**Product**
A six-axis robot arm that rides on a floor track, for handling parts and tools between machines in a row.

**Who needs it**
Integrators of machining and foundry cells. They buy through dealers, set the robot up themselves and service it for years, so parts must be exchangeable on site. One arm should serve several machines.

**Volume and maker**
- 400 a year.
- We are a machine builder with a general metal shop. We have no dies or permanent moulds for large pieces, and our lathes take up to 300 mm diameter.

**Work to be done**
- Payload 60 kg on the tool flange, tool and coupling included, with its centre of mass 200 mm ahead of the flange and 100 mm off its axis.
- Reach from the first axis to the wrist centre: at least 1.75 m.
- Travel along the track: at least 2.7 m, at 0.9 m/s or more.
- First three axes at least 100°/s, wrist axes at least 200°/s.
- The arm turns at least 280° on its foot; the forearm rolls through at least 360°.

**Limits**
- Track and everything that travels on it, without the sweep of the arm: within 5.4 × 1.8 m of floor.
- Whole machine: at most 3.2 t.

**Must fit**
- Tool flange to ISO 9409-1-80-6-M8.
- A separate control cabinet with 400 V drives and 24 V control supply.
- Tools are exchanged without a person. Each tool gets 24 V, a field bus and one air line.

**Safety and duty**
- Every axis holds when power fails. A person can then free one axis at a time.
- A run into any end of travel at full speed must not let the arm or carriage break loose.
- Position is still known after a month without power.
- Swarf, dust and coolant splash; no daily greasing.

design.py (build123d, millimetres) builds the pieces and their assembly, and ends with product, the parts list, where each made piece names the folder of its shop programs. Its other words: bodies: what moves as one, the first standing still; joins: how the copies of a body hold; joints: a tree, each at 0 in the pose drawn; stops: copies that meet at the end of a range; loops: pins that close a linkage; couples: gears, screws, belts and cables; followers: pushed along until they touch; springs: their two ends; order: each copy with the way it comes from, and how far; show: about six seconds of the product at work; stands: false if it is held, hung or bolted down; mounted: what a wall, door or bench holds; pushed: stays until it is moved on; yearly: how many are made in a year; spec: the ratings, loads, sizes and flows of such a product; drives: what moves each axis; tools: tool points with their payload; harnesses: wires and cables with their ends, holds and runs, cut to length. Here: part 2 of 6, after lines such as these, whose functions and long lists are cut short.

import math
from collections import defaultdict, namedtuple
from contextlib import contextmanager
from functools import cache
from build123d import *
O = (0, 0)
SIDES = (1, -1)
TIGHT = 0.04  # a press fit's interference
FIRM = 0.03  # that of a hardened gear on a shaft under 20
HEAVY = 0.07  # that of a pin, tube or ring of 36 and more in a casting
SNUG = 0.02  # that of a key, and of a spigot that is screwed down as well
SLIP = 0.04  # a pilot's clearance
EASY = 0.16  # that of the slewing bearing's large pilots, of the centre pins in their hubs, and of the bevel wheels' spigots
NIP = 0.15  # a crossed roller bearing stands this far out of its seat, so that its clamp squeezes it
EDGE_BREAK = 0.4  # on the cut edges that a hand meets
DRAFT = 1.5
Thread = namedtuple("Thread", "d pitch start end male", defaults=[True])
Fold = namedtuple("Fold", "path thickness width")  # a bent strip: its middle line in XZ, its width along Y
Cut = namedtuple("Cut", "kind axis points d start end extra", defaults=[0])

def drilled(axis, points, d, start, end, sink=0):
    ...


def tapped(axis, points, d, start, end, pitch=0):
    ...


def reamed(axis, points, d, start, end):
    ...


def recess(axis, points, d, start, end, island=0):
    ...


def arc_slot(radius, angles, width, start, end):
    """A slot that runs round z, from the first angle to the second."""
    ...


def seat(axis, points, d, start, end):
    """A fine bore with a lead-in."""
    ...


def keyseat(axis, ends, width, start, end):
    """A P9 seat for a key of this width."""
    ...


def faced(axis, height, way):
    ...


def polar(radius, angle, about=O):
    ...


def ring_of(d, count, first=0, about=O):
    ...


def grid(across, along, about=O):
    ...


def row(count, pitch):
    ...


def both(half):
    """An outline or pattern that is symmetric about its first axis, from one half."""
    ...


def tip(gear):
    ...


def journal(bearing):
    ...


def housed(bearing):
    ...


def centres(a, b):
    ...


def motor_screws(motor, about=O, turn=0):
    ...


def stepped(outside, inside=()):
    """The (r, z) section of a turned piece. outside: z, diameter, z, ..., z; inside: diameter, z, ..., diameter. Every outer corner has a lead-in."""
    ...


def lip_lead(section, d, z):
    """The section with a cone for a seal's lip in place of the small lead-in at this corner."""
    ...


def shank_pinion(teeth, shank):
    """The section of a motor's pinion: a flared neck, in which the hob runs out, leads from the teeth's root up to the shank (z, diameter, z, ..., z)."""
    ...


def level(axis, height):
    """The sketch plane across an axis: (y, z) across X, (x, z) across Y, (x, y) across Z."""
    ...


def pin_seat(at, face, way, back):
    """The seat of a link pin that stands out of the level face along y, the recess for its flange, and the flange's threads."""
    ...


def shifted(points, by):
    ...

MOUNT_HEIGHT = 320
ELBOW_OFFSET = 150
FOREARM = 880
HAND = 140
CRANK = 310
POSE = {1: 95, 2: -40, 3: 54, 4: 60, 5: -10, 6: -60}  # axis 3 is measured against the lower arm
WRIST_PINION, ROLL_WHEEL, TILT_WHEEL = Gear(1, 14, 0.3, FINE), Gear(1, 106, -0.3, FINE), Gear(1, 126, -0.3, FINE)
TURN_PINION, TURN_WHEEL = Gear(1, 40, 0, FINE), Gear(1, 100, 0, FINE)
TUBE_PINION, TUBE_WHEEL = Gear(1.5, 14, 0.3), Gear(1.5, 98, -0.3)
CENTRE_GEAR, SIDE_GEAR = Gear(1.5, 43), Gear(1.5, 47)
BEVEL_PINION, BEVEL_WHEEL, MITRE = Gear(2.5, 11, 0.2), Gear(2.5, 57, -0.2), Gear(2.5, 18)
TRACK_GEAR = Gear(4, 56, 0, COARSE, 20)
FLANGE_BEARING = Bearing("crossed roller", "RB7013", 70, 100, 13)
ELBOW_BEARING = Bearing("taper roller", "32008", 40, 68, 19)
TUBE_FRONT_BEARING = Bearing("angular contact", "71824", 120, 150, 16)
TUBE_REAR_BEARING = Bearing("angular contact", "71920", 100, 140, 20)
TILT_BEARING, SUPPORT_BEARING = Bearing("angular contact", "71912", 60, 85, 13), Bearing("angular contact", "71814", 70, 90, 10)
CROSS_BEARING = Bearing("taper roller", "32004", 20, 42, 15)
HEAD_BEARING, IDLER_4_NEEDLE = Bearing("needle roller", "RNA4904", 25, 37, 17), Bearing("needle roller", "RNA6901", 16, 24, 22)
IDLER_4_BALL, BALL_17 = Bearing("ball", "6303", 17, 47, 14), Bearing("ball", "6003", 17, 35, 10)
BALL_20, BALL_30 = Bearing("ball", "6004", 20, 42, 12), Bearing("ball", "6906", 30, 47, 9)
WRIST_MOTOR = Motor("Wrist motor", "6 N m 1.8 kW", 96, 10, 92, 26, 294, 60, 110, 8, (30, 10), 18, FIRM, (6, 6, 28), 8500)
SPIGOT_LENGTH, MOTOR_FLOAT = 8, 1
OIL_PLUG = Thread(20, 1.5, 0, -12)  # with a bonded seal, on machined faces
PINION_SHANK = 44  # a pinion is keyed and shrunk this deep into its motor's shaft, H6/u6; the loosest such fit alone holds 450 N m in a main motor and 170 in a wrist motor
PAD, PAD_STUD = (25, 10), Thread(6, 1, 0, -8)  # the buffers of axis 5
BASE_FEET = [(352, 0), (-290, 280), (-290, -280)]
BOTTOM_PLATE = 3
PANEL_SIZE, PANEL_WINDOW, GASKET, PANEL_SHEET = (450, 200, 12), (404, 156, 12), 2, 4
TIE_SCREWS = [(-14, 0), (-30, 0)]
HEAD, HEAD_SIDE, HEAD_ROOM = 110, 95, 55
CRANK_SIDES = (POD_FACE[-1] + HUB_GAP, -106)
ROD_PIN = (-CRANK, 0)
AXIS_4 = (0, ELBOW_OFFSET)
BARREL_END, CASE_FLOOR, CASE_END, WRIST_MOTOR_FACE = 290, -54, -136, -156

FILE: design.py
# Axis 4 turns more than once: a key in the tube takes a loose ring along by one of two polyurethane pads in its pocket, until the ring's tab meets a pin in the barrel
# The drive's peak of 600 N m puts 15 MPa on a pad, 80 on the key's flank and 190 on the pin; the pad takes some 140 J.
STOP_RING, STOP_RING_LEVELS, STOP_NECK = (100.6, 138), (126, 232), (110, 152)  # bore, outside; the neck behind the tab: diameter, end
STOP_TAB, STOP_SWING, STOP_KEY, STOP_KEY_FLOOR = 22, 43, (28, 16, 70), 44  # the pin stops this far from the tab's middle, and the key this far from the pocket's
ROLL_POCKET, POCKET_FLOOR, PAD_INSIDE = (53.5, 93, 267, 20), 158, 52.5  # radius, angles, width
STOP_KEY_LEVEL = (POCKET_FLOOR + STOP_RING_LEVELS[1]) / 2
ROLL_STOP, ROLL_STOP_FACE, ROLL_PIN_TIP, ROLL_PIN_RELIEF = ((STOP_RING_LEVELS[0] + STOP_NECK[1]) / 2, ELBOW_OFFSET), 118, (20, 61), 9  # the tip's diameter, and its distance from axis 4
ROLL_STOP_BOSS, ROLL_PIN_THREAD = ROLL_STOP_FACE + 2, Thread(24, 3, -39, -6)
ROLL_PIN = stepped((ROLL_PIN_TIP[1] - ROLL_STOP_FACE, ROLL_PIN_TIP[0], ROLL_PIN_THREAD.start, ROLL_PIN_THREAD.d, 0, 36, 10))
ROLL_PIN_CUTS = [drilled("Z", ring_of(24, 2), 5, 10, 4)]  # for a pin spanner
STOP_RING_BLANK = stepped((STOP_RING_LEVELS[0], STOP_RING[1], STOP_RING_LEVELS[1]), STOP_RING[:1])
STOP_RING_CUTS = [arc_slot(ROLL_POCKET[0], ROLL_POCKET[1:3], ROLL_POCKET[3], STOP_RING_LEVELS[1], POCKET_FLOOR), arc_slot(STOP_NECK[0] / 2 + 8, (STOP_TAB - 1.5, 361.5 - STOP_TAB), 16, STOP_RING_LEVELS[0], STOP_NECK[1]),
                  *(Cut("slot", "Z", [polar(ROLL_PIN_TIP[0] / 2 - 6, s * (STOP_TAB - 90), polar(r, s * STOP_TAB)) for r in (72, ROLL_PIN_TIP[1] - 1)], 12, STOP_RING_LEVELS[0], STOP_NECK[1]) for s in SIDES)]
CIRCLIP, CIRCLIP_GAP, CIRCLIP_HOLES = (96.5, 112, 3), 9.8, both([polar(52.5, 9)])  # DIN 471 for a shaft of 100
CASE_CENTRE, CASE_DIAMETER = (0, ELBOW_OFFSET + 10), 284
GEAR_CASE = [(0, CASE_END), (CASE_DIAMETER / 2, CASE_END), (CASE_DIAMETER / 2 - 1, -58, 14), (88, -22), (0, -22)]
CASE_ROOM = [(0, CASE_END), (133, CASE_END), (132, -64, 8), (92, -38, 4), (82, -38), (82, CASE_FLOOR), (0, CASE_FLOOR)]
CASE_SCREWS = [polar(131, a, CASE_CENTRE) for a in (-10, 55, 140, 190, 228, 312)]
CASE_DOWELS = [polar(131, a, CASE_CENTRE) for a in (20, 212)]
EAR_INSIDE, EAR_OUTSIDE = 100, 150
EAR_SIDE_VIEW = [(-59, 187), (-71, -69, 65), (60, -69, 65), (264, 148, 10), (264, 187)]
EAR_PLAN = both([(-80, EAR_OUTSIDE - 3), (70, EAR_OUTSIDE - 3, 60), (266, 64)])
EAR_END_VIEW = [(-EAR_OUTSIDE, -80), (EAR_OUTSIDE, -80), (EAR_OUTSIDE, 84, 60), (78, 186), (-78, 186), (-EAR_OUTSIDE, 84, 60)]
EAR_GAP = [(-EAR_INSIDE, -100), (EAR_INSIDE, -100), (EAR_INSIDE, 100, 16), (-EAR_INSIDE, 100, 16)]
EAR_STOP = [(6, -50), (26, -96, 8), (76, -74, 8), (59, -28)]
LEVER = [(0, 40), (-130, -20, 150), (-CRANK, 36), (-CRANK, -38), (-160, -114, 200), (0, -60)]
LEVER_PANEL, LEVER_PANEL_DEPTH = [(-78, -16), (-130, -38, 120), (-255, 0), (-262, -44), (-158, -96, 170), (-78, -69)], 6
SIDE_PAD, SIDE_PAD_FACE = (45, 190), 112
SIDE_PAD_SCREWS = grid(60, 36, SIDE_PAD)
SIDE_BOSSES = {(192, 153): 102, (78, 118): 136}  # for a user's equipment: place and face
ELBOW_SEAL, ELBOW_SEAT = (45, 62, 8), 112
FOREARM_SEAL, FRONT_SEAT = (125, 150, 12), 260
ARM_HOUSING_CUTS = [
    faced("X", CASE_END, -1), seat("X", [AXIS_4], housed(TUBE_REAR_BEARING), CASE_FLOOR, CASE_FLOOR + TUBE_REAR_BEARING.width),
    tapped("X", CASE_SCREWS, 8, CASE_END, CASE_END + 18), reamed("X", CASE_DOWELS, 8, CASE_END, CASE_END + 10),
    seat("X", [AXIS_4], housed(TUBE_FRONT_BEARING), BARREL_END, FRONT_SEAT),
    *(cut for s in SIDES for cut in (
        faced("Y", s * EAR_OUTSIDE, s), seat("Y", [O], housed(ELBOW_BEARING), s * EAR_OUTSIDE, s * ELBOW_SEAT), seat("Y", [O], ELBOW_SEAL[1], s * ELBOW_SEAT, s * (EAR_INSIDE - 1)),
        tapped("Y", SIDE_PAD_SCREWS, 8, s * SIDE_PAD_FACE, s * (SIDE_PAD_FACE - 16)), *(tapped("Y", [at], 8, s * y, s * (y - 14)) for at, y in SIDE_BOSSES.items()))),
    *pin_seat(ROD_PIN, CRANK_SIDES[1], 1, CRANK_SIDES[0]), recess("Y", [ROLL_STOP], 38, -ROLL_STOP_BOSS, -ROLL_STOP_FACE),
]
ARM_HOUSING_JIG = [drilled("Y", [ROLL_STOP], ROLL_PIN_THREAD.d + 1, -ROLL_STOP_FACE, ROLL_PIN_RELIEF - ROLL_STOP_FACE),
                   tapped("Y", [ROLL_STOP], ROLL_PIN_THREAD.d, ROLL_PIN_RELIEF - ROLL_STOP_FACE, -71)]
ELBOW_NUT = ELBOW_SEAT + ELBOW_BEARING.width
ELBOW_THREAD = Thread(40, 1.5, ELBOW_NUT + 11, ELBOW_NUT - 2)
ELBOW_SHAFT = stepped((HEAD_ROOM + 1, ELBOW_BEARING.bore + HEAVY, HEAD_SIDE, ELBOW_SEAL[0], ELBOW_SEAT - 1, journal(ELBOW_BEARING), ELBOW_THREAD.start))
ELBOW_CAP = stepped((EAR_OUTSIDE - 7, ELBOW_BEARING.outside + HEAVY, EAR_OUTSIDE, 98, EAR_OUTSIDE + 7))

# ---------------------------------------------------------------- gears behind the forearm: (y, z) about axis 4, levels along x
SHAFT_CENTRES, TUBE_CENTRES, ROLL_CENTRES = centres(WRIST_PINION, TILT_WHEEL), centres(TUBE_PINION, TUBE_WHEEL), centres(WRIST_PINION, ROLL_WHEEL)
IDLER_4_ANGLE = 106
IDLER_4 = polar(TUBE_CENTRES, IDLER_4_ANGLE)
MESH_ANGLE = {4: 224, 5: 30, 6: 270}
WRIST_MOTORS = {4: polar(ROLL_CENTRES, MESH_ANGLE[4], IDLER_4), 5: polar(SHAFT_CENTRES, MESH_ANGLE[5]), 6: polar(SHAFT_CENTRES, MESH_ANGLE[6])}
MOTOR_TURN = {4: 30, 5: 10, 6: 0}
REAR_STAGE = {4: (WRIST_PINION, ROLL_WHEEL), 5: (WRIST_PINION, TILT_WHEEL), 6: (TURN_PINION, TURN_WHEEL)}
WHEEL_PLANE = {4: (-132, -122), 5: (-104, -94), 6: (-118, -108)}
PLATE_CENTRE = (0, CASE_CENTRE[1] - ELBOW_OFFSET)
PLATE_SCREWS, PLATE_DOWELS = ([(y, z - ELBOW_OFFSET) for y, z in points] for points in (CASE_SCREWS, CASE_DOWELS))
IDLER_4_SEAT = (IDLER_4[0], IDLER_4[1] + ELBOW_OFFSET)
ARM_HOUSING_CUTS.append(seat("X", [IDLER_4_SEAT], housed(IDLER_4_NEEDLE), CASE_FLOOR, CASE_FLOOR + IDLER_4_NEEDLE.width))
MOTOR_PLATE_CUTS = [
    recess("Z", PLATE_SCREWS, 15, WRIST_MOTOR_FACE, WRIST_MOTOR_FACE + 9),
    seat("Z", list(WRIST_MOTORS.values()), WRIST_MOTOR.spigot + MOTOR_FLOAT, WRIST_MOTOR_FACE, WRIST_MOTOR_FACE + 9),
    recess("Z", list(WRIST_MOTORS.values()), 46, CASE_END, WRIST_MOTOR_FACE + 8),
    seat("Z", [O], housed(BALL_17), CASE_END, CASE_END - BALL_17.width), recess("Z", [O], 28, CASE_END - BALL_17.width, CASE_END - 12),
    seat("Z", [IDLER_4], housed(IDLER_4_BALL), CASE_END, CASE_END - IDLER_4_BALL.width), recess("Z", [IDLER_4], 38, CASE_END - IDLER_4_BALL.width, CASE_END - IDLER_4_BALL.width - 1),
    drilled("Z", PLATE_SCREWS, 9, CASE_END, WRIST_MOTOR_FACE + 8), reamed("Z", PLATE_DOWELS, 8, CASE_END, CASE_END - 11),
]
MOTOR_PLATE_CUTS.append(tapped("Z", [p for n, at in WRIST_MOTORS.items() for p in motor_screws(WRIST_MOTOR, at, MOTOR_TURN[n])], 8, WRIST_MOTOR_FACE, CASE_END + 3))
CASE_PLUGS = [(25, 112), (-72, -64)]  # oil fill and drain of axis 4
MOTOR_PLATE_CUTS.append(tapped("Z", CASE_PLUGS, OIL_PLUG.d, WRIST_MOTOR_FACE, CASE_END + 3, OIL_PLUG.pitch))
ELBOW_TIE = (62, -96)
ELBOW_TIE_SCREWS = [polar(x, -90, ELBOW_TIE) for x, _ in TIE_SCREWS]
MOTOR_PLATE_CUTS.append(tapped("Z", ELBOW_TIE_SCREWS, 6, WRIST_MOTOR_FACE, WRIST_MOTOR_FACE + 12))
TUBE_SCREWS, TUBE_DOWELS, TUBE_BORE, TUBE_START = ring_of(90, 10), ring_of(90, 5, 18), 80, CASE_FLOOR - 5
REAR_SEAT, SHAFT_SEAL, INNER_SEAL = -69, (30, 42, 7), (17, 24, 5)  # seals round and between the drive shafts part the two oil rooms from the dry tube
TUBE_GEAR_TEETH, TUBE_PILOT = (TUBE_WHEEL, -90, CASE_FLOOR - 3), TUBE_REAR_BEARING.bore + 0.02  # the gear is centred on the tube's ground journal
TUBE_GEAR = stepped((TUBE_GEAR_TEETH[1], tip(TUBE_WHEEL), TUBE_GEAR_TEETH[2], 110, CASE_FLOOR), (housed(BALL_30), REAR_SEAT, SHAFT_SEAL[1], REAR_SEAT + 8, 36, TUBE_START, TUBE_PILOT))
TUBE_GEAR_HEADS = TUBE_GEAR_TEETH[1] + 7
TUBE_GEAR_CUTS = [recess("Z", TUBE_SCREWS, 11, TUBE_GEAR_TEETH[1], TUBE_GEAR_HEADS), drilled("Z", TUBE_SCREWS, 6.6, TUBE_GEAR_HEADS, TUBE_START + 0.5)]
TUBE_GEAR_DOWELS = drilled("Z", TUBE_DOWELS, 6, TUBE_GEAR_TEETH[1], TUBE_START + 0.5)
TUBE_PINION_TEETH, ROLL_SEAT = (TUBE_PINION, -91, CASE_FLOOR - 1), 18
TUBE_PINION_SHAFT = stepped((CASE_END - IDLER_4_BALL.width, journal(IDLER_4_BALL), CASE_END + 1, ROLL_SEAT + FIRM, TUBE_PINION_TEETH[1], tip(TUBE_PINION), TUBE_PINION_TEETH[2],
                             IDLER_4_NEEDLE.bore - FIRM, CASE_FLOOR + IDLER_4_NEEDLE.width - 1))
ROLL_WHEEL_BLANK = stepped((CASE_END, 24, WHEEL_PLANE[4][0], tip(ROLL_WHEEL), WHEEL_PLANE[4][1], 28, TUBE_PINION_TEETH[1]), (ROLL_SEAT,))
TILT_WHEEL_BLANK = stepped((WHEEL_PLANE[5][0], tip(TILT_WHEEL), WHEEL_PLANE[5][1], 44, -80, 35, REAR_SEAT - BALL_30.width), (BALL_30.bore - TIGHT,))  # shrunk on: 270 N m without its pins, 86 asked at peak
TURN_WHEEL_BLANK = stepped((CASE_END - BALL_17.width, journal(BALL_17), CASE_END, 22, CASE_END + 2, 36, WHEEL_PLANE[6][0], tip(TURN_WHEEL), WHEEL_PLANE[6][1]), (10, CASE_END + 4, journal(BALL_17) - FIRM))
DRIVE_PINS = {5: (8, 12, -87, 10.5), 6: (6, 36, -124, -18)}  # diameter, length, level, inner end
DRIVE_PIN_SEATS = {5: [reamed("X", [(0, DRIVE_PINS[5][2])], DRIVE_PINS[5][0], s * 22, s * 12) for s in SIDES], 6: [reamed("X", [(0, DRIVE_PINS[6][2])], DRIVE_PINS[6][0], 18, -19)]}
DRIVE_PIN_HOLES = {n: [reamed("X", [(0, at)], d, 16, -16)] for n, (d, _, at, _) in DRIVE_PINS.items()}  # the pins are tight in wheel and shaft
WRIST_PINION_TEETH = {n: (REAR_STAGE[n][0], WRIST_MOTOR_FACE - high - 1, WRIST_MOTOR_FACE - low) for n, (low, high) in WHEEL_PLANE.items()}  # from the motor's face
WRIST_SHANK = (WRIST_MOTOR.socket + WRIST_MOTOR.grip, PINION_SHANK - WRIST_MOTOR.nose[1])
WRIST_PINIONS = {n: shank_pinion(WRIST_PINION_TEETH[n], (WRIST_PINION_TEETH[n][2] + 14, *WRIST_SHANK)) for n in (4, 5)}
WRIST_PINIONS[6] = stepped((WRIST_PINION_TEETH[6][1], tip(TURN_PINION), WRIST_PINION_TEETH[6][2], *WRIST_SHANK))
REAR_FACE, REAR_PLATE, REAR_DEPTH, REAR_WALL = WRIST_MOTOR_FACE - WRIST_MOTOR.length, 8, 66, 5
REAR_OUTLINE = [(-112, -150), (112, -150), (130, 70), (70, 128), (-70, 128), (-130, 70)]
REAR_SCREWS = [(s * y, z) for s in SIDES for y, z in ((90, -127), (102, 10), (56, 106))]
REAR_INLET, REAR_OUTLET, INLET_GROMMET, OUTLET_GROMMET = (78, -98), (0, 100), (28, 35), (14, 20)  # grommets: bore, hole
GROMMETS = {REAR_INLET: INLET_GROMMET, REAR_OUTLET: OUTLET_GROMMET}
REAR_HEADS = 8 - REAR_DEPTH
REAR_COVER_CUTS = [faced("Z", 0, 1), drilled("Z", REAR_SCREWS, 6.6, 0, REAR_HEADS - 1), recess("Z", REAR_SCREWS, 11, -REAR_DEPTH, REAR_HEADS)]
REAR_PLATE_TAPS = [tapped("Z", REAR_SCREWS, 6, REAR_PLATE, -2)]

# ---------------------------------------------------------------- forearm tube and drive shafts
FLANGE_START, FLANGE_FLOOR, WRIST_JOINT, WRIST_FLOOR, WRIST_FLANGE = 606, 620, 640, 656, 228
TUBE_SEAM, TUBE_END = 520, 596
TUBE_COLLAR, CIRCLIP_LEVEL = STOP_RING_LEVELS[1] + 0.3, STOP_RING_LEVELS[0] - CIRCLIP[2]
FOREARM_TUBE = stepped((TUBE_START, journal(TUBE_REAR_BEARING), TUBE_COLLAR, journal(TUBE_FRONT_BEARING), FRONT_SEAT + TUBE_FRONT_BEARING.width, FOREARM_SEAL[0], TUBE_SEAM, FOREARM_SEAL[0] - 3, TUBE_END - 12, 110 - SLIP, TUBE_END), (TUBE_BORE,))
FOREARM_TUBE[2:2] = [(d / 2, z) for s, z in zip(SIDES, (CIRCLIP_LEVEL, STOP_RING_LEVELS[0] + 0.15)) for d in (journal(TUBE_REAR_BEARING), CIRCLIP[0])[::s]]  # the circlip's groove
FOREARM_TUBE_CUTS = [tapped("Z", TUBE_SCREWS, 6, TUBE_START, TUBE_START + 14), reamed("Z", TUBE_DOWELS, 6, TUBE_START, TUBE_START + 10)]
STOP_KEYSEAT = [keyseat("X", [(0, STOP_KEY_LEVEL + s * (STOP_KEY[2] - STOP_KEY[0]) / 2) for s in SIDES], STOP_KEY[0], -journal(TUBE_REAR_BEARING) / 2, -STOP_KEY_FLOOR)]
SIDE_SHAFT = centres(CENTRE_GEAR, SIDE_GEAR)
SIDE_SHAFTS = {5: (-SIDE_SHAFT, 0), 6: (SIDE_SHAFT, 0)}
WRIST_SCREWS = [polar(99, a + turn) for a in (36, 72, 108, 144) for turn in (0, 180)]
WRIST_DOWELS = ring_of(198, 2, 90)
FOREARM_FLANGE = stepped((TUBE_END - 12, 136, FLANGE_START, WRIST_FLANGE, WRIST_JOINT), (110, TUBE_END, 36))
FOREARM_FLANGE[2:3] = [(68, FLANGE_START - 12), (86, FLANGE_START)]  # the blend from the hub to the flange
FOREARM_FLANGE[6:8] = [(WRIST_FLANGE / 2, WRIST_JOINT)]  # faced after welding
FLANGE_SEAT = FLANGE_FLOOR - BALL_30.width
FOREARM_FLANGE_CUTS = [faced("Z", WRIST_JOINT, 1), recess("Z", [O, *SIDE_SHAFTS.values()], 78, WRIST_JOINT, FLANGE_FLOOR), recess("Z", list(SIDE_SHAFTS.values()), 28, FLANGE_FLOOR, FLANGE_FLOOR - 5),
                       seat("Z", [O], housed(BALL_30), FLANGE_FLOOR, FLANGE_SEAT), seat("Z", [O], SHAFT_SEAL[1], FLANGE_SEAT, FLANGE_SEAT - 8),
                       drilled("Z", WRIST_SCREWS, 11, WRIST_JOINT, FLANGE_START - 0.5), reamed("Z", WRIST_DOWELS, 8, WRIST_JOINT, WRIST_JOINT - 10)]
TILT_SHAFT = (journal(BALL_30), 20, WHEEL_PLANE[5][0], 637)  # outside, bore, start, end
INNER_SEAL_SEATS = [reamed("Z", [O], INNER_SEAL[1], end, end + s * INNER_SEAL[2]) for end, s in zip(TILT_SHAFT[2:], SIDES)]
TURN_SHAFT = (journal(BALL_17), 0, CASE_END + 5, WRIST_FLOOR + BALL_17.width + 3)
FRONT_PLANE = {5: (623, 636), 6: (638, 651)}
TILT_CENTRE_GEAR = stepped((FLANGE_FLOOR, 35, FRONT_PLANE[5][0], tip(CENTRE_GEAR), FRONT_PLANE[5][1]), (BALL_30.bore - TIGHT,))
TURN_CENTRE_GEAR = stepped((FRONT_PLANE[6][0], tip(CENTRE_GEAR), FRONT_PLANE[6][1], 22, WRIST_FLOOR), (TURN_SHAFT[0] - FIRM,))
SIDE_END, SIDE_KEY, SIDE_KEYWAY, SIDE_KEY_FLOOR = FRONT_PLANE[5][0], (6, 6, 28), (6, 12.8), 6.5  # each side gear slides onto a key, under a screw and a wide washer
SIDE_BORE = BALL_20.bore + 0.02
SIDE_GEARS = {5: stepped((SIDE_END, tip(SIDE_GEAR), FRONT_PLANE[5][1], 32, WRIST_FLOOR - 2, 28, WRIST_FLOOR), (SIDE_BORE,)),
              6: stepped((SIDE_END, 32, FRONT_PLANE[6][0], tip(SIDE_GEAR), FRONT_PLANE[6][1], 28, WRIST_FLOOR), (SIDE_BORE,))}

# ---------------------------------------------------------------- wrist: about the wrist centre
FORK_JOINT, FORK_FLOOR = WRIST_JOINT - FOREARM, WRIST_FLOOR - FOREARM
FORK_ROWS = [(FORK_JOINT + 20, 196, 178, 78), (-160, 188, 160, 62), (-90, 184, 154, 40), (-20, 182, 168, 24)]  # x, width, height, corner radius
CHEEK, CHEEK_INSIDE, CHEEK_FLOOR, CHEEK_OUTSIDE, CHEEK_ROOM = 178, 45, 51, 96, 150
FORK_THROAT = [(100, -120), (100, 120), (-136, 120), (-60, 0, 50), (-136, -120)]
TILT_SEAL, SUPPORT_SEAL, TILT_SEAT = (60, 80, 8), (70, 85, 8), 54
CHEEK_FITTINGS, CHEEK_BOSS = {-1: (TILT_BEARING, TILT_SEAL), 1: (SUPPORT_BEARING, SUPPORT_SEAL)}, 102
TILT_CLAMP = TILT_SEAT + TILT_BEARING.width
WRIST_COVER_SCREWS = ring_of(165, 14, 180 / 14)
PINION_SEAT, BEVEL_FACE, BEVEL_WEB, BEVEL_BACK = -77, 22, 82, 92
TAIL_SEAT = FORK_FLOOR + BALL_20.width
HEAD_SEAT = PINION_SEAT - HEAD_BEARING.width
PINION_SPACER = stepped((TAIL_SEAT, HEAD_BEARING.outside - 0.2, HEAD_SEAT), (33,))  # between the outer rings: it pushes the needle bearing down the relieved bore onto its seat, and keeps it there
THROAT_ANGLE = math.degrees(math.atan2(FORK_THROAT[2][1], FORK_THROAT[2][0] - FORK_THROAT[3][0]))
THROAT_PAD, PAD_SUNK = polar(45, THROAT_ANGLE, FORK_THROAT[3]), 8  # the buffers of axis 5, met a degree beyond each end of its range
THROAT_PADS = [Plane((THROAT_PAD[0], 0, s * THROAT_PAD[1]), (0, 1, 0), (polar(1, THROAT_ANGLE - 90)[0], 0, polar(s, THROAT_ANGLE - 90)[1])) for s in SIDES]
FORK_JIG = [tapped(plane, [O], PAD_STUD.d, -PAD_SUNK, -PAD_SUNK - 9.5) for plane in THROAT_PADS]
RETAINERS = [(y, z) for y, _ in SIDE_SHAFTS.values() for z in (26, -26)]
FORK_PLUG, FORK_PLUG_SEAT = (-150, 0), 76
FORK_CUTS = [
    faced("X", FORK_JOINT, -1), recess("X", [O, *SIDE_SHAFTS.values()], 78, FORK_JOINT, FORK_FLOOR),
    seat("X", list(SIDE_SHAFTS.values()), housed(BALL_20), FORK_FLOOR, TAIL_SEAT), recess("X", list(SIDE_SHAFTS.values()), HEAD_BEARING.outside + 0.3, TAIL_SEAT, HEAD_SEAT - 1),
    seat("X", list(SIDE_SHAFTS.values()), housed(HEAD_BEARING), TAIL_SEAT, PINION_SEAT), recess("X", list(SIDE_SHAFTS.values()), 35, PINION_SEAT, -48.5),
    seat("X", [O], housed(BALL_17), FORK_FLOOR, FORK_FLOOR + BALL_17.width), recess("X", [O], 28, FORK_FLOOR + BALL_17.width, FORK_FLOOR + 20),
    tapped("X", WRIST_SCREWS, 10, FORK_JOINT, FORK_JOINT + 19), reamed("X", WRIST_DOWELS, 8, FORK_JOINT, FORK_JOINT + 11), tapped("X", RETAINERS, 5, FORK_FLOOR, FORK_FLOOR + 11),
    *(cut for s, (size, lip) in CHEEK_FITTINGS.items() for cut in (
        faced("Y", s * CHEEK_OUTSIDE, s), seat("Y", [O], CHEEK_ROOM + 4, s * CHEEK_OUTSIDE, s * (CHEEK_OUTSIDE - 4)), seat("Y", [O], housed(size), s * TILT_CLAMP, s * TILT_SEAT),
        seat("Y", [O], lip[1], s * TILT_SEAT, s * (CHEEK_INSIDE - 1)), tapped("Y", WRIST_COVER_SCREWS, 5, s * CHEEK_OUTSIDE, s * (CHEEK_OUTSIDE - 10)))),
    recess("Z", [FORK_PLUG], 34, -FORK_PLUG_SEAT - 8, -FORK_PLUG_SEAT), tapped("Z", [FORK_PLUG], OIL_PLUG.d, -FORK_PLUG_SEAT, -52, OIL_PLUG.pitch),
]
FORK_ROOM = both([(FORK_FLOOR + 18, 68, 10), (-128, 60, 10), (-92, 8, 10)])  # the oil room
WRIST_COVER_RIM = CHEEK_OUTSIDE + 5
WRIST_COVER = [(0, 106), (36, 106), (73, CHEEK_OUTSIDE - 1), (73, CHEEK_OUTSIDE - 3), (76.5, CHEEK_OUTSIDE - 3), (77 - SLIP, CHEEK_OUTSIDE - 2.5), (77 - SLIP, CHEEK_OUTSIDE), (CHEEK / 2, CHEEK_OUTSIDE),
               (CHEEK / 2, WRIST_COVER_RIM - 1), (CHEEK / 2 - 1, WRIST_COVER_RIM), (76, WRIST_COVER_RIM), (70, 106), (56, 111), (40, 113), (0, 113)]
WRIST_COVER_CUTS = [drilled("Z", WRIST_COVER_SCREWS, 5.5, WRIST_COVER_RIM, CHEEK_OUTSIDE - 0.5)]
TILT_SIDE, TRUNNION_SEAT, TRUNNION_SCREWS = 43, 40, ring_of(44, 6, 30)
# Three diamond pins, each free along its radius, centre a bevel wheel and share its torque; the spigot only leads it on
BEVEL_DOWELS, TRUNNION_DOWEL = ring_of(44, 3), 30  # those of axis 5 run through wheel and trunnion into the tilt housing, down to this level
MITRE_FACE, MITRE_WEB, MITRE_BACK = 10, 16, 27
SQUARE, SQUARE_END, FLAT_CUT = 16, MITRE_WEB + 0.5, 12  # each mitre gear is pressed onto a square, without play, and kept by a screw
SQUARE_CUTS = [*(Cut("slot", "Z", [polar(s * SQUARE / 2, a + 90, polar((SQUARE + FLAT_CUT) / 2, a)) for s in SIDES], FLAT_CUT, SQUARE_END, MITRE_BACK) for a in range(0, 360, 90)),
               tapped("Z", [O], 8, SQUARE_END, SQUARE_END + 17)]
CROSS_TURN = 180 / MITRE.teeth
# Six M5 clamp the support trunnion to the tilt housing with 60 kN, against 8 kN of thrust at most. They are reached through three notches in the cross shaft's flange.
SUPPORT_PAIRS, SUPPORT_HEADS = [[polar(29.5, a + s * 11) for s in SIDES] for a in (60, 180, 300)], 65.5
SUPPORT_SCREWS, SUPPORT_SIDE = sum(SUPPORT_PAIRS, []), Plane((0, 0, 0), (1, 0, 0), (0, 1, 0)).rotated((0, CROSS_TURN, 0))
SUPPORT_SPIGOT, DRIVE_SPIGOT = 50, 56
TILT_BARREL = 104
HAND_REDUCER, REDUCER_NECK, REDUCER_PIN = (74, 52, 92), (48, 28), (0, 31)  # diameter and levels of its case and of the neck round its input; the seat centres it and a diamond pin clocks it
TILT_HOUSING_JIG = [reamed("X", [REDUCER_PIN], 6, HAND_REDUCER[1], HAND_REDUCER[1] - 8)]
DRIVE_TRUNNION = stepped((TRUNNION_SEAT, DRIVE_SPIGOT, TILT_SIDE, journal(TILT_BEARING), TILT_CLAMP, 67, BEVEL_WEB, BALL_20.bore - EASY, BEVEL_WEB + 8))
DRIVE_TRUNNION[3:5] = lip_lead(DRIVE_TRUNNION, journal(TILT_BEARING), TILT_SIDE)[4:5]  # the seal's cone starts at the spigot
DRIVE_TRUNNION_CUTS = [drilled("Z", TRUNNION_SCREWS, 8.5, BEVEL_WEB, TRUNNION_SEAT - 0.5), reamed("Z", BEVEL_DOWELS, 8, BEVEL_WEB, TRUNNION_SEAT - 1)]
CROSS_END = 72
CROSS_SEATS = (MITRE_BACK + CROSS_BEARING.width, CROSS_END - CROSS_BEARING.width)
SUPPORT_TRUNNION = lip_lead(stepped((MITRE_BACK + 0.5, SUPPORT_SPIGOT + SNUG, TILT_SIDE, journal(SUPPORT_BEARING), TILT_SEAT + SUPPORT_BEARING.width, 77, CROSS_END - 1),
                                    (housed(CROSS_BEARING), CROSS_SEATS[0], 36, CROSS_SEATS[1], housed(CROSS_BEARING))), journal(SUPPORT_BEARING), TILT_SIDE)
SUPPORT_TRUNNION_CUTS = [recess("Z", SUPPORT_SCREWS, 9.5, CROSS_END - 1, SUPPORT_HEADS), drilled("Z", SUPPORT_SCREWS, 5.5, SUPPORT_HEADS, TILT_SIDE - 0.5)]
CROSS_SHAFT = stepped((SQUARE_END, journal(CROSS_BEARING), CROSS_END, 26, CROSS_END + 1, 60, BEVEL_WEB, BALL_20.bore - EASY, BEVEL_WEB + 8))
CROSS_SHAFT_CUTS = [tapped("Z", TRUNNION_SCREWS, 8, BEVEL_WEB, BEVEL_WEB - 12), reamed("Z", BEVEL_DOWELS, 8, BEVEL_WEB, CROSS_END), *(Cut("slot", "Z", pair, 9.5, BEVEL_WEB, CROSS_END + 0.5) for pair in SUPPORT_PAIRS)]
NOSE, NOSE_SEAT, NOSE_RING_END = 128, 100, 127
NOSE_END = NOSE_SEAT + FLANGE_BEARING.width
NOSE_FACE = NOSE_END - NIP
NOSE_SCREWS, FLANGE_SEAL = ring_of(114, 8, 22.5), (80, 100, 10)
TILT_NOSE = [(0, 0), (43, 0), (43, 92), (NOSE / 2, 93, 2), (NOSE / 2, NOSE_FACE), (0, NOSE_FACE)]
TILT_ROOM = [(0, -27), (25.5, -27, 4), (25.5, NOSE_END), (0, NOSE_END)]
COLLAR_START = NOSE_SEAT - 4

TILT_HOUSING_CUTS = [
    faced("X", NOSE_FACE, 1), seat("X", [O], housed(FLANGE_BEARING), NOSE_FACE, NOSE_SEAT), recess("X", [O], 88, NOSE_SEAT, COLLAR_START - 0.5), seat("X", [O], HAND_REDUCER[0] - SNUG, COLLAR_START - 0.5, HAND_REDUCER[1]),
    tapped("X", NOSE_SCREWS, 5, NOSE_FACE, NOSE_END - 12),
    faced("Y", TILT_SIDE, 1), seat("Y", [O], SUPPORT_SPIGOT, TILT_SIDE, MITRE_BACK), recess("Y", [O], SUPPORT_SPIGOT - 0.6, MITRE_BACK, 0), tapped(SUPPORT_SIDE, SUPPORT_SCREWS, 5, TILT_SIDE, TILT_SIDE - 14),
    faced("Y", -TILT_SIDE, -1), seat("Y", [O], DRIVE_SPIGOT + FIRM, -TILT_SIDE, -TRUNNION_SEAT),
    *(tapped("Y", [(x, z) for x, z in TRUNNION_SCREWS if (abs(x) > 1) == through], 8, -TRUNNION_SEAT, depth - TRUNNION_SEAT) for through, depth in ((True, 27), (False, 17))), reamed("Y", BEVEL_DOWELS, 8, -TRUNNION_SEAT, -TRUNNION_DOWEL),
]
TOOL_SCREWS, TOOL_DOWEL, TOOL_PILOT = ring_of(80, 6, 30), [(40, 0)], (50, 7)  # ISO 9409-1-80-6-M8
OUTPUT_SCREWS, OUTPUT_DOWELS, OUTPUT_HEADS = ring_of(34, 4), ring_of(40, 2, 45), HAND - 14  # to the reducer's output
TOOL_FLANGE = stepped((COLLAR_START + NIP, 56, NOSE_SEAT + 0.5, journal(FLANGE_BEARING), NOSE_END, FLANGE_SEAL[0], NOSE_RING_END + 1, 100, HAND))
TOOL_FLANGE_CUTS = [seat("Z", [O], TOOL_PILOT[0], HAND, HAND - TOOL_PILOT[1]), tapped("Z", TOOL_SCREWS, 8, HAND, HAND - 14.6), reamed("Z", TOOL_DOWEL, 8, HAND, HAND - 8),
                    recess("Z", OUTPUT_SCREWS, 11, HAND - TOOL_PILOT[1], OUTPUT_HEADS), drilled("Z", OUTPUT_SCREWS, 6.6, OUTPUT_HEADS, COLLAR_START), reamed("Z", OUTPUT_DOWELS, 8, COLLAR_START + NIP, COLLAR_START + 8)]
FLANGE_COLLAR = (80, 56.6, COLLAR_START, NOSE_SEAT)  # the reducer's output draws it against the bearing's inner ring
NOSE_RING = stepped((NOSE_END, NOSE, NOSE_RING_END), (90, NOSE_END + 2, FLANGE_SEAL[1]))
NOSE_HEADS = NOSE_RING_END - 6
NOSE_RING_CUTS = [recess("Z", NOSE_SCREWS, 9.5, NOSE_RING_END, NOSE_HEADS), drilled("Z", NOSE_SCREWS, 5.5, NOSE_HEADS, NOSE_END - 0.5)]

# ---------------------------------------------------------------- track
BED_MIDDLE, BEAM_LENGTH, BEAM, BEAM_Y = 500, 4800, (200, 80, 12, 18), 429  # beam: width, height, wall, corner
SLEEPER, SLEEPER_TOP, SLEEPER_ENDS = (150, 20), 32.5, (-620, 720)
SLEEPERS = [BED_MIDDLE + x for x in row(7, 760)]
FEET, FOOT_PAD = [(0, y) for y in (-592, -300, 300, 680)], (80, 10)  # one at each side of each beam
SLEEPER_HOLES = [tapped("Z", FEET, 20, SLEEPER_TOP, SLEEPER_TOP - 26), drilled("Z", [(52, y) for _, y in FEET], 18, SLEEPER_TOP, SLEEPER_TOP - 21)]  # a foot, and an M16 floor anchor beside it
SKIM = 0.5  # ground off the seats of bed and carriage after welding
BED_TOP = SLEEPER_TOP + BEAM[1] - SKIM
RAIL_Y, RAIL_LENGTH, RAIL_PITCH, RAIL_HEIGHT, RAIL_HEADS = 400, 4320, 80, 29, 17  # profile rail 35
RAIL_SECTION = [(17, 0), (17, 13), (12.5, 17), (12.5, 20), (17, 23), (17, 27.5), (15.5, RAIL_HEIGHT)]
RAIL_SCREWS = [(x, 0) for x in row(RAIL_LENGTH // RAIL_PITCH, RAIL_PITCH)]
BLOCK_HEIGHT, BLOCK_SCREWS, BLOCK_X = 48, grid(62, 82), (-520, 400)
DECK_SHEET = (2250, 728, 3)
DECK_SCREW_Y, DECK_SCREW_X = 352, row(4, 680)
DECK_SHIFT = (BEAM_LENGTH / 2 - DECK_SHEET[0]) / 2 - 0.5
RAIL_PINS = [(x, RAIL_Y - BEAM_Y + RAIL_SECTION[0][0] + 4) for x in row(9, 6 * RAIL_PITCH)]  # each rail is pushed against this row of dowels
BEAM_CUTS = [
    tapped("Z", [(x, RAIL_Y - BEAM_Y) for x in row(BEAM_LENGTH // RAIL_PITCH, RAIL_PITCH)], 8, BED_TOP, BED_TOP - 14),
    tapped("Z", [(x + s * BEAM_LENGTH / 4, DECK_SCREW_Y - BEAM_Y) for s in SIDES for x in DECK_SCREW_X], 6, BED_TOP, BED_TOP - 15), reamed("Z", RAIL_PINS, 8, BED_TOP, BED_TOP - 7),
]
DECK_HOLES = both([(x, DECK_SCREW_Y) for x in DECK_SCREW_X])
GUARD, GUARD_Y = (80, 140, 4, 8), 600
RACK_BACK, RACK, RACK_TEETH, RACK_START = -BEAM_Y - BEAM[0] / 2 - 1, 40, 320, -1800  # the rack is set parallel to the rail, within the play of its screws
RACK_PITCH = math.pi * TRACK_GEAR.module
RACK_LENGTH, RACK_LINE, RACK_FOOT = RACK_TEETH * RACK_PITCH, RACK - TRACK_GEAR.module, SLEEPER_TOP + RACK - SKIM
RACK_SCREWS = [(x, -15) for x in row(16, 250)]
RACK_CUTS = [drilled("Z", RACK_SCREWS, 9, RACK, -0.5)]
RACK_SEAT = 30
RACK_SEAT_CUTS = [tapped("Z", RACK_SCREWS, 8, RACK_FOOT, RACK_FOOT - 18)]
# Each end plate is fillet-welded to its sleeper and, from both faces, to both beams, which take the buffer's force
END_PLATE, END_PLATE_TOP, END_STOP, BUFFER, BUFFER_AT = 35, 205, 2265, (80, 80), (-165, 158)
END_NOTCH = (270, 56)  # over the inner feet
END_PLATE_CUTS = [tapped("Z", [BUFFER_AT], 12, END_PLATE, -4)]
CARRIAGE, CARRIAGE_SIDE, CARRIAGE_THICKNESS = (-630, 490), 455, 40 - 2 * SKIM
CARRIAGE_FOOT = BED_TOP + BLOCK_HEIGHT
CARRIAGE_TOP = CARRIAGE_FOOT + CARRIAGE_THICKNESS
CARRIAGE_SCREWS = [(x + a, s * RAIL_Y + b) for x in BLOCK_X for s in SIDES for a, b in BLOCK_SCREWS]
CARRIAGE_HEADS = CARRIAGE_THICKNESS - 12
POSTS, RISER = [(s * 385, y) for s in SIDES for y in (160, -390)], 40
POST_HEIGHT = MOUNT_HEIGHT - RISER - CARRIAGE_TOP
POST = stepped((0, 130, POST_HEIGHT), (22,))
STOP_BLOCK, STOP_BLOCK_HEADS = 90, 40
STOP_BLOCK_FACE = [(-60, -56), (60, -56), (60, 10), (40, 30), (5, 30, 2), (5, 22, 2), (-5, 22, 2), (-5, 30, 2), (-40, 30), (-60, 10)]
STOP_SCREWS = [(-44, 0), (44, 0)]
STOP_BLOCK_CUTS = [recess("Z", STOP_SCREWS, 20, STOP_BLOCK, STOP_BLOCK_HEADS), drilled("Z", STOP_SCREWS, 13.5, STOP_BLOCK_HEADS, -0.5), drilled("Z", [(0, -21)], 18, STOP_BLOCK, STOP_BLOCK - 30)]
HATCH, HATCH_SHEET, HATCH_SCREWS = (-575, -475, 150, 320, 20), 3, [(-529, 412), (-600, 186), (-517, 125), (-330, 412)]  # over the inner feet
HATCH_COVER = [(-622, 108, 20), (-456, 108), (-456, 232), (-310, 232), (-310, 428), (-562, 428), (-562, 372), (-622, 372)]
HOME_SWITCH, HOME_FLAG, HOME_THREAD = (-520, -260), (60, 20, 20), Thread(12, 1, 0, 80)  # the track's reference
SWITCH_GAP = 3
# A hose goes from a metering tee to an elbow over an end cap of each rail block: the port, the way that its elbow looks, and the clips on the way.
BLOCK_PORT, OIL_HOSE, CLIP_SCREW = 61, 4, (0, 10)
OIL_LINES = [((BLOCK_X[1] + BLOCK_PORT, RAIL_Y), -90, [(285, -200, -90), (285, 200, -90)]), ((BLOCK_X[0] - BLOCK_PORT, RAIL_Y), 180, [(250, -200, 90), (250, 250, 90), (0, 436, 0), (-440, 436, 0)]),
             ((BLOCK_X[1] + BLOCK_PORT, -RAIL_Y), 90, [(385, -305, 0)]), ((BLOCK_X[0] + BLOCK_PORT, -RAIL_Y), 90, [(100, -305, 0), (-380, -305, 0)])]
OIL_PORTS = [port for port, _, _ in OIL_LINES]
CARRIAGE_TAPS = [tapped("Z", OIL_PORTS, 6, CARRIAGE_THICKNESS, CARRIAGE_THICKNESS - 10), drilled("Z", OIL_PORTS, 4, CARRIAGE_THICKNESS - 12, -0.5), tapped("Z", HATCH_SCREWS, 6, CARRIAGE_THICKNESS, CARRIAGE_THICKNESS - 12),
                 tapped("Z", [polar(CLIP_SCREW[1], turn + 90, at) for _, _, clips in OIL_LINES for *at, turn in clips], 5, CARRIAGE_THICKNESS, CARRIAGE_THICKNESS - 10),
                 tapped("Z", [HOME_SWITCH], HOME_THREAD.d, CARRIAGE_THICKNESS, -2, HOME_THREAD.pitch)]
CARRIAGE_CUTS = [recess("Z", CARRIAGE_SCREWS, 18, CARRIAGE_THICKNESS, CARRIAGE_HEADS), drilled("Z", CARRIAGE_SCREWS, 11, CARRIAGE_THICKNESS, -0.5, 18 + 2 * EDGE_BREAK),
                 tapped("Z", POSTS, 20, CARRIAGE_THICKNESS, -6), *(tapped("X", [(BUFFER_AT[0] + y, CARRIAGE_THICKNESS / 2) for y, _ in STOP_SCREWS], 12, x, x - s * 24) for x, s in zip(CARRIAGE, (-1, 1)))]
TRAVEL = (BED_MIDDLE - END_STOP + BUFFER[1] - CARRIAGE[0] + STOP_BLOCK, BED_MIDDLE + END_STOP - BUFFER[1] - CARRIAGE[1] - STOP_BLOCK)
RISER_OUTLINE = [(s * x, y) for s in SIDES for x, y in [(360, -560), (450, -460), (450, -290), (345, -200), (345, 20), (450, 55), (450, 275), (220, 400)][::s]]
RISER_FEET = [(-y, x) for x, y in BASE_FEET]
OILER_STAND, OILER_STAND_AT = Fold([(44, 2), (0, 2), (0, 158), (-66, 158)], 4, 150), (305, -475)
OILER_STAND_SCREWS, OILERS, OILER = [(26, 50), (26, -50)], [(-36, 40), (-36, -40)], (62, 84)
OILER_STAND_HOLES = [drilled("Z", OILER_STAND_SCREWS, 9, 4, 0), drilled("Z", OILERS, 10.5, 160, 156)]
HOSE_WAY, TEE_HEIGHT, TEE_OUTLETS = (269, -455), 30, [(8, 0), (-8, 0)]
RISER_CUTS = [drilled("Z", POSTS, 22, RISER, -0.5), seat("Z", RISER_FEET[1:], 32, RISER, RISER - 12), tapped("Z", RISER_FEET, 20, RISER, -5),
              tapped("Z", [(OILER_STAND_AT[0] + x, OILER_STAND_AT[1] + y) for x, y in OILER_STAND_SCREWS], 8, RISER, RISER - 16)]
DRIVE_Y = RACK_BACK - RACK_LINE - TRACK_GEAR.module * TRACK_GEAR.teeth / 2
DRIVE_OUTPUT, DRIVE_INPUT = (-712, DRIVE_Y), (-895, DRIVE_Y)
GEARBOX, GEARBOX_LEVELS, GEARBOX_WIDTH, GEARBOX_FOOT, TRACK_MOTOR_FACE = (-992, -600), (205, 320), 228, (165, 345), 450
GEARBOX_SCREWS = grid(196, 146, (DRIVE_Y, 255))
DRIVE_BRACKET = 25 - SKIM  # the gearbox is shifted on it, within the play of its screws, to set the mesh
DRIVE_BRACKET_OUTLINE = [(-800, 160, 6), (-CARRIAGE_SIDE - 0.5, 160), (-CARRIAGE_SIDE - 0.5, CARRIAGE_TOP), (-300, CARRIAGE_TOP), (-300, 225), (-520, 345, 20), (-800, 345, 6)]
PINION_OILER = (-770, 250)
DRIVE_BRACKET_CUTS = [drilled("Z", GEARBOX_SCREWS, 13.5, DRIVE_BRACKET, -0.5), tapped("Z", [PINION_OILER], 10, DRIVE_BRACKET, -3)]
GUSSET = [(GEARBOX[1] + DRIVE_BRACKET, -CARRIAGE_SIDE), (GEARBOX[1] + DRIVE_BRACKET, -740), (-545, -740), (-270, -485), (-270, -CARRIAGE_SIDE)]
FELT_TEETH, FELT_BORE, FELT_INLET = (TRACK_GEAR._replace(teeth=18), -90, -44), 12, (26, -26)  # a felt pinion meshes with the track's and oils its flanks; levels from the gusset
GUSSET_THICKNESS, FELT_AXLE = 10, (DRIVE_OUTPUT[0] + centres(TRACK_GEAR, FELT_TEETH[0]), DRIVE_Y)
GUSSET_TAPS = [tapped("Z", [FELT_AXLE], 10, 0, GUSSET_THICKNESS + 3)]
TRACK_PINION_TEETH, SHAFT_END, OUTPUT_SHAFT = (TRACK_GEAR, 62, 128), 85, 50
TRACK_PINION = stepped((TRACK_PINION_TEETH[1], tip(TRACK_GEAR), TRACK_PINION_TEETH[2], 96, 150), (90, SHAFT_END - 1, OUTPUT_SHAFT))
TRACK_KEY, TRACK_KEYWAY = (14, 9, 56), (14, 28.8)
END_WASHER = stepped((0, 70, 8), (13.5,))
BOX_STAND, BOX_STAND_AT = Fold([(90, 2), (0, 2), (0, 345)], 4, 140), (-696, -626, GEARBOX_LEVELS[1])
BOX_STAND_SCREWS, BOX_SCREWS = [(60, 45), (60, -45)], grid(90, 220, (0, 190))
BOX_STAND_HOLES = [drilled("Z", BOX_STAND_SCREWS, 9, 4, 0), drilled("X", BOX_SCREWS, 6.6, -2, 2)]
JUNCTION_BOX, BOX_DEPTH = (-72, 128, 40, 330), 112
BOX_GLANDS, BOX_SOCKETS = [(70, 60), (70, 92), (40, 290), (40, 250)], [(36, 130), (36, 172)]
CHAIN_Y, CHAIN_WIDTH, CHAIN_HEIGHT, CHAIN_RADIUS, CHAIN_PITCH, CHAIN_SIDE = -760, 220, 50, 125, 62.5, 12
CHAIN_ENDS, CHAIN_BEND, TRAY_SHEET = (-565, 60), 1310, 3
CHAIN_UPPER = TRAY_SHEET + 2 * CHAIN_RADIUS
CHAIN_LEVELS, CHAIN_BRACKET_SCREWS, CHAIN_COMB = (TRAY_SHEET, CHAIN_UPPER), both([(-16, 88)]), (-52, 14)
CHAIN_LANES = dict(zip(("Track signals", "Track power", "Power 1-3", "Power 4-6", "Measurement", "Customer", "Air"), row(7, 23)))
CHAIN_SCREWS = [[(x + a, CHAIN_Y + b) for a, b in CHAIN_BRACKET_SCREWS] for x in CHAIN_ENDS]
TRAY, TRAY_MIDDLE = Fold([(-122, 36), (-122, 1.5), (122, 1.5), (122, 36)], TRAY_SHEET, 2900), 800
TRAY_HOLES = [drilled("Z", [(0, y) for y in row(4, 900)], 11, TRAY_SHEET, 0)]  # for floor anchors
CHAIN_ARM = Fold([(-370, CARRIAGE_TOP + 4), (-500, CARRIAGE_TOP + 4), (-500, CHAIN_UPPER - 4), (-875, CHAIN_UPPER - 4)], 8, 90)
CHAIN_ARM_TAPS = [tapped("Z", [(y, 0) for _, y in CHAIN_SCREWS[1]], 6, CHAIN_UPPER, CHAIN_UPPER - 11)]

# ---------------------------------------------------------------- connectors and boards in the base
POWER_SOCKETS = {"axes 1-3": (-165, 0), "axes 4-6": (150, 0)}
POWER_SCREWS, POWER_WINDOW, POWER_BACK, HOOD = grid(32, 103), (35, 84, 3), -16, (28, 98)
ROUND_SOCKETS = {"measurement": (85, 42), "customer": (85, -30)}
ROUND_SCREWS, ROUND_BACK, ROUND_PLUG = grid(28, 28), -14, (16, 68)
AIR_INLET, AIR_LENGTH = (35, -48), 22
BRAKE_BOARD, BRAKE_BOARD_AT, BOARD, STANDOFF = (130, 72, 3), (-55, 22), 1.6, 8
BRAKE_BOARD_HOLES, BUTTONS = [*grid(120, 62), (0, 31), (0, -31)], [(x, 22) for x in row(6, 18)]
MEASURING_BOARD, MEASURING_BOARD_AT = (90, 150, 3), (-395, -60)
MEASURING_BOARD_HOLES = [*grid(80, 140), (40, 0), (-40, 0)]
BATTERY, BATTERY_AT, BATTERY_SCREWS = (36, 66, 36), (-440, 110), [(-26, 0), (26, 0)]
BATTERY_TAPS = [tapped("Z", [(BATTERY_AT[0] + x, BATTERY_AT[1]) for x, _ in BATTERY_SCREWS], 3, BOTTOM_PLATE, -2)]
BUTTON_HOLE, BUTTON_HEIGHT, BUTTON_PLAY = 8, 5, 0.4  # the switch's height over its board, and the air between it and the cap's plunger
BUTTON_CAP = stepped((-1, BUTTON_HOLE + 2, 0, BUTTON_HOLE, PANEL_SHEET, BUTTON_HOLE + 4, PANEL_SHEET + 3), (5, PANEL_SHEET + 1.3, 0))
BUTTON_GUARD, GUARD_WINDOW, GUARD_HEIGHT, GUARD_SCREWS = (172, 42, 6), (132, 26, 5), 8, ring_of(158, 2)  # a frame that stands 5 above the caps, open to a gloved finger
GUARD_AT, GUARD_HOLES = (BRAKE_BOARD_AT[0], BRAKE_BOARD_AT[1] + BUTTONS[0][1]), [drilled("Z", GUARD_SCREWS, 4.5, GUARD_HEIGHT, -0.5)]
PANEL_TAPS = [tapped("Z", shifted(GUARD_SCREWS, GUARD_AT), 4, PANEL_SHEET, -2),
              tapped("Z", [(x + a, y + b) for x, y in POWER_SOCKETS.values() for a, b in POWER_SCREWS] + [(x + a, y + b) for x, y in ROUND_SOCKETS.values() for a, b in ROUND_SCREWS], 4, PANEL_SHEET, -2),
              tapped("Z", [AIR_INLET], 14, PANEL_SHEET, -2, 1)]

# ---------------------------------------------------------------- dress and tool changer
VALVE_SHELF, SHELF_EDGE, SHELF_TIE, VALVE_BRACKET_X = 305, -18, 175, 95
VALVE_BRACKET = Fold([(SIDE_PAD_FACE + 2.5, 156), (SIDE_PAD_FACE + 2.5, VALVE_SHELF - 2.5), (SHELF_EDGE, VALVE_SHELF - 2.5)], 5, 200)
VALVE_BLOCK, VALVE_HEIGHT = (10, 370, 5, 85), 66
VALVE_PORTS = [(28, 44), (62, 36)]  # signals, air
VALVE_SCREWS = [(40, 16), (40, 74), (170, 16), (170, 74)]
GUIDE, GUIDE_AT, GUIDE_SCREWS = (20, 135), (163, 146), [(115, 205), (115, 235)]
VALVE_BRACKET_HOLES = [drilled("X", [(VALVE_BRACKET_X - x, z) for x, z in SIDE_PAD_SCREWS], 9, SIDE_PAD_FACE + 5, SIDE_PAD_FACE),
                       drilled("Z", [(-4, VALVE_BRACKET_X - SHELF_TIE)], 14, VALVE_SHELF, VALVE_SHELF - 5)]
VALVE_BRACKET_TAPS = [tapped("X", [(VALVE_BRACKET_X - x, z) for x, z in GUIDE_SCREWS], 5, SIDE_PAD_FACE + 5, SIDE_PAD_FACE - 2),
                      tapped("Z", [(y, VALVE_BRACKET_X - x) for x, y in VALVE_SCREWS], 5, VALVE_SHELF, VALVE_SHELF - 7)]
ADAPTER_END, UNION_END, CHANGER_FLANGE, CHANGER_END, CHANGER_HEADS = 178, 265, 295, 345, 293
CHANGER_SCREWS, ADAPTER_HEADS = ring_of(80, 6), HAND + 20
CHANGER_PIN = polar(30.5, 12)  # at both faces of the union a spigot centres, and a diamond pin clocks
ADAPTER = stepped((HAND - 6, TOOL_PILOT[0] - SLIP, HAND, 100, ADAPTER_END))
ADAPTER_CUTS = [recess("Z", TOOL_SCREWS, 15, ADAPTER_END, ADAPTER_HEADS), drilled("Z", TOOL_SCREWS, 9, ADAPTER_HEADS, HAND - 0.5), tapped("Z", CHANGER_SCREWS, 8, ADAPTER_END, ADAPTER_END - 18),
                seat("Z", [O], TOOL_PILOT[0], ADAPTER_END, ADAPTER_END - TOOL_PILOT[1]), reamed("Z", [CHANGER_PIN], 6, ADAPTER_END, ADAPTER_END - 10), reamed("Z", TOOL_DOWEL, 8, HAND, HAND + 9)]
TORQUE_PIN, UNION_PORT, MODULE_ANGLE = (0, 57), (122, 58), -28
# The union's two air ways cross its rotor's face on O-rings: one goes on to the air module for the tool, the other releases the changer. The slip ring's lead is plugged in inside the rotor
AIR_WAYS, AIR_BORE, AIR_RING, AIR_GROOVES, UNION_FLOOR = ring_of(80, 2, MODULE_ANGLE), 4, 6, (214, 231), 200
NOSE_RING_CUTS.append(reamed("Z", [TORQUE_PIN], 8 - SNUG, NOSE_RING_END, NOSE_RING_END - 11))

# ---------------------------------------------------------------- plugs, pins and currents
BRAKE_PLUGS = {"J1": (-42, -24), "J2": (-18, -24), "J3": (30, -24)}
MEASURING_PLUGS = {"J1": (-12, -66), "J2": (0, 56), "J3": (0, 34), "J4": (18, -66)}
SERIAL_LINK = ["+24V", "GND", "TX+", "TX-", "RX+", "RX-"]
FIELD_BUS = ["IO+24V", "IO0V", "CAN-H", "CAN-L"]
MOTOR_AMPS, BRAKE_AMPS = ({n: main if n < 4 else wrist for n in POSE} for main, wrist in ((10, 4), (0.8, 0.4)))
CORE_COLOURS, PHASES = ["white", "brown", "green", "yellow", "grey", "pink"], {"U": "black", "V": "brown", "W": "grey", "PE": "green-yellow"}


# ---------------------------------------------------------------- modelling features
def along(axis):
    return level(axis, 1).origin - level(axis, 0).origin


def spot(axis, point, height, way=1):
    plane = level(axis, height)
    return Plane(plane.from_local_coords(point), plane.x_dir, along(axis) * math.copysign(1, way)).location


def outline(corners, radius=0):
    """A polygon of corners (x, y) or (x, y, radius)."""
    points, bends = [Vector(p[:2]) for p in corners], []
    for a, b, c, corner in zip(points[-1:] + points, points, points[1:] + points[:1], corners):
        r = corner[2] if len(corner) > 2 else radius
        u, v = (a - b).normalized(), (c - b).normalized()
        half = math.radians(u.get_angle(v)) / 2
        bends.append([b + u * (r / math.tan(half)), b + (u + v).normalized() * (r / math.sin(half) - r), b + v * (r / math.tan(half))] if r else [b])
    edges = []
    for bend, following in zip(bends, bends[1:] + bends[:1]):
        if len(bend) > 1:
            edges.append(Edge.make_three_point_arc(*bend))
        edges.append(Edge.make_line(bend[-1], following[0]))
    return Face(Wire(edges))


def box(x0, x1, y0, y1, radius=0):
    return outline([(x0, y0), (x1, y0), (x1, y1), (x0, y1)], radius)


def oblong(length, width, radius=0, at=O):
    return box(at[0] - length / 2, at[0] + length / 2, at[1] - width / 2, at[1] + width / 2, radius)


def disc(d, at=O):
    return Face(Wire.make_circle(d / 2, Plane((*at, 0))))


def hexagon(across_flats):
    return outline(ring_of(across_flats / math.cos(math.pi / 6), 6))


def teardrop(a, ra, b, rb):
    """Two circles and the tangents between them."""
    way = math.degrees(math.atan2(b[1] - a[1], b[0] - a[0]))
    spread = math.degrees(math.acos((ra - rb) / math.dist(a, b)))
    p, q = [polar(ra, way + t, a) for t in (spread, 180, -spread)], [polar(rb, way + t, b) for t in (-spread, 0, spread)]
    return Face(Wire([Edge.make_three_point_arc(*p), Edge.make_line(p[2], q[0]), Edge.make_three_point_arc(*q), Edge.make_line(q[2], p[0])]))


def sector(inner, outer, start, end):
    a, b = ([polar(r, angle) for angle in (start, (start + end) / 2, end)] for r in (inner, outer))
    return Face(Wire([Edge.make_line(a[0], b[0]), Edge.make_three_point_arc(*b), Edge.make_line(b[2], a[2]), Edge.make_three_point_arc(*a[::-1])]))


def curved_slot(radius, start, end, width):
    a, b = ([polar(radius + s * width / 2, angle) for angle in (start, (start + end) / 2, end)] for s in (-1, 1))
    tips = [polar(width / 2, angle + turn, polar(radius, angle)) for angle, turn in ((start, -90), (end, 90))]
    return Face(Wire([Edge.make_three_point_arc(*points) for points in ((a[0], tips[0], b[0]), b, (b[2], tips[1], a[2]), a[::-1])]))


def slab(sketch, start, end, axis="Z", mode=Mode.ADD, blend=(0, 0), taper=0):
    """Extrudes a sketch between two levels; taper drafts it toward the end, blend rounds its edges at the start and the end."""
    way = along(axis) * math.copysign(1, end - start)
    with BuildPart(mode=Mode.PRIVATE) as block:
        extrude(level(axis, start) * sketch, abs(end - start), dir=way)
        if taper:
            draft([f for f in block.faces() if abs(f.normal_at().dot(way)) < 0.5], Plane(level(axis, start).origin, z_dir=way), taper)
        for last, radius in zip((0, -1), blend):
            if radius:
                fillet(block.faces().sort_by(Axis((0, 0, 0), way))[last].edges(), radius)
    add(block.part, mode=mode)


def boss(d, start, end, points=(O,), axis="Z", mode=Mode.ADD, blend=0, taper=0):
    with BuildPart(mode=Mode.PRIVATE) as one:
        slab(disc(d), start, end, blend=(0, blend), taper=taper)
    add([spot(axis, p, 0) * one.part for p in points], mode=mode)


def parted(sketch, start, end, parting=0, axis="Y", blend=0):
    """A cast slab that is drafted both ways from the mould's parting."""
    for side in (start, end):
        slab(sketch, parting, side, axis, blend=(0, blend), taper=DRAFT)


def turned(section, axis="Z", at=O, mode=Mode.ADD):
    with BuildPart(mode=Mode.PRIVATE) as one:
        revolve(Plane.XZ * outline(section), Axis.Z)
    add(spot(axis, at, 0) * one.part, mode=mode)
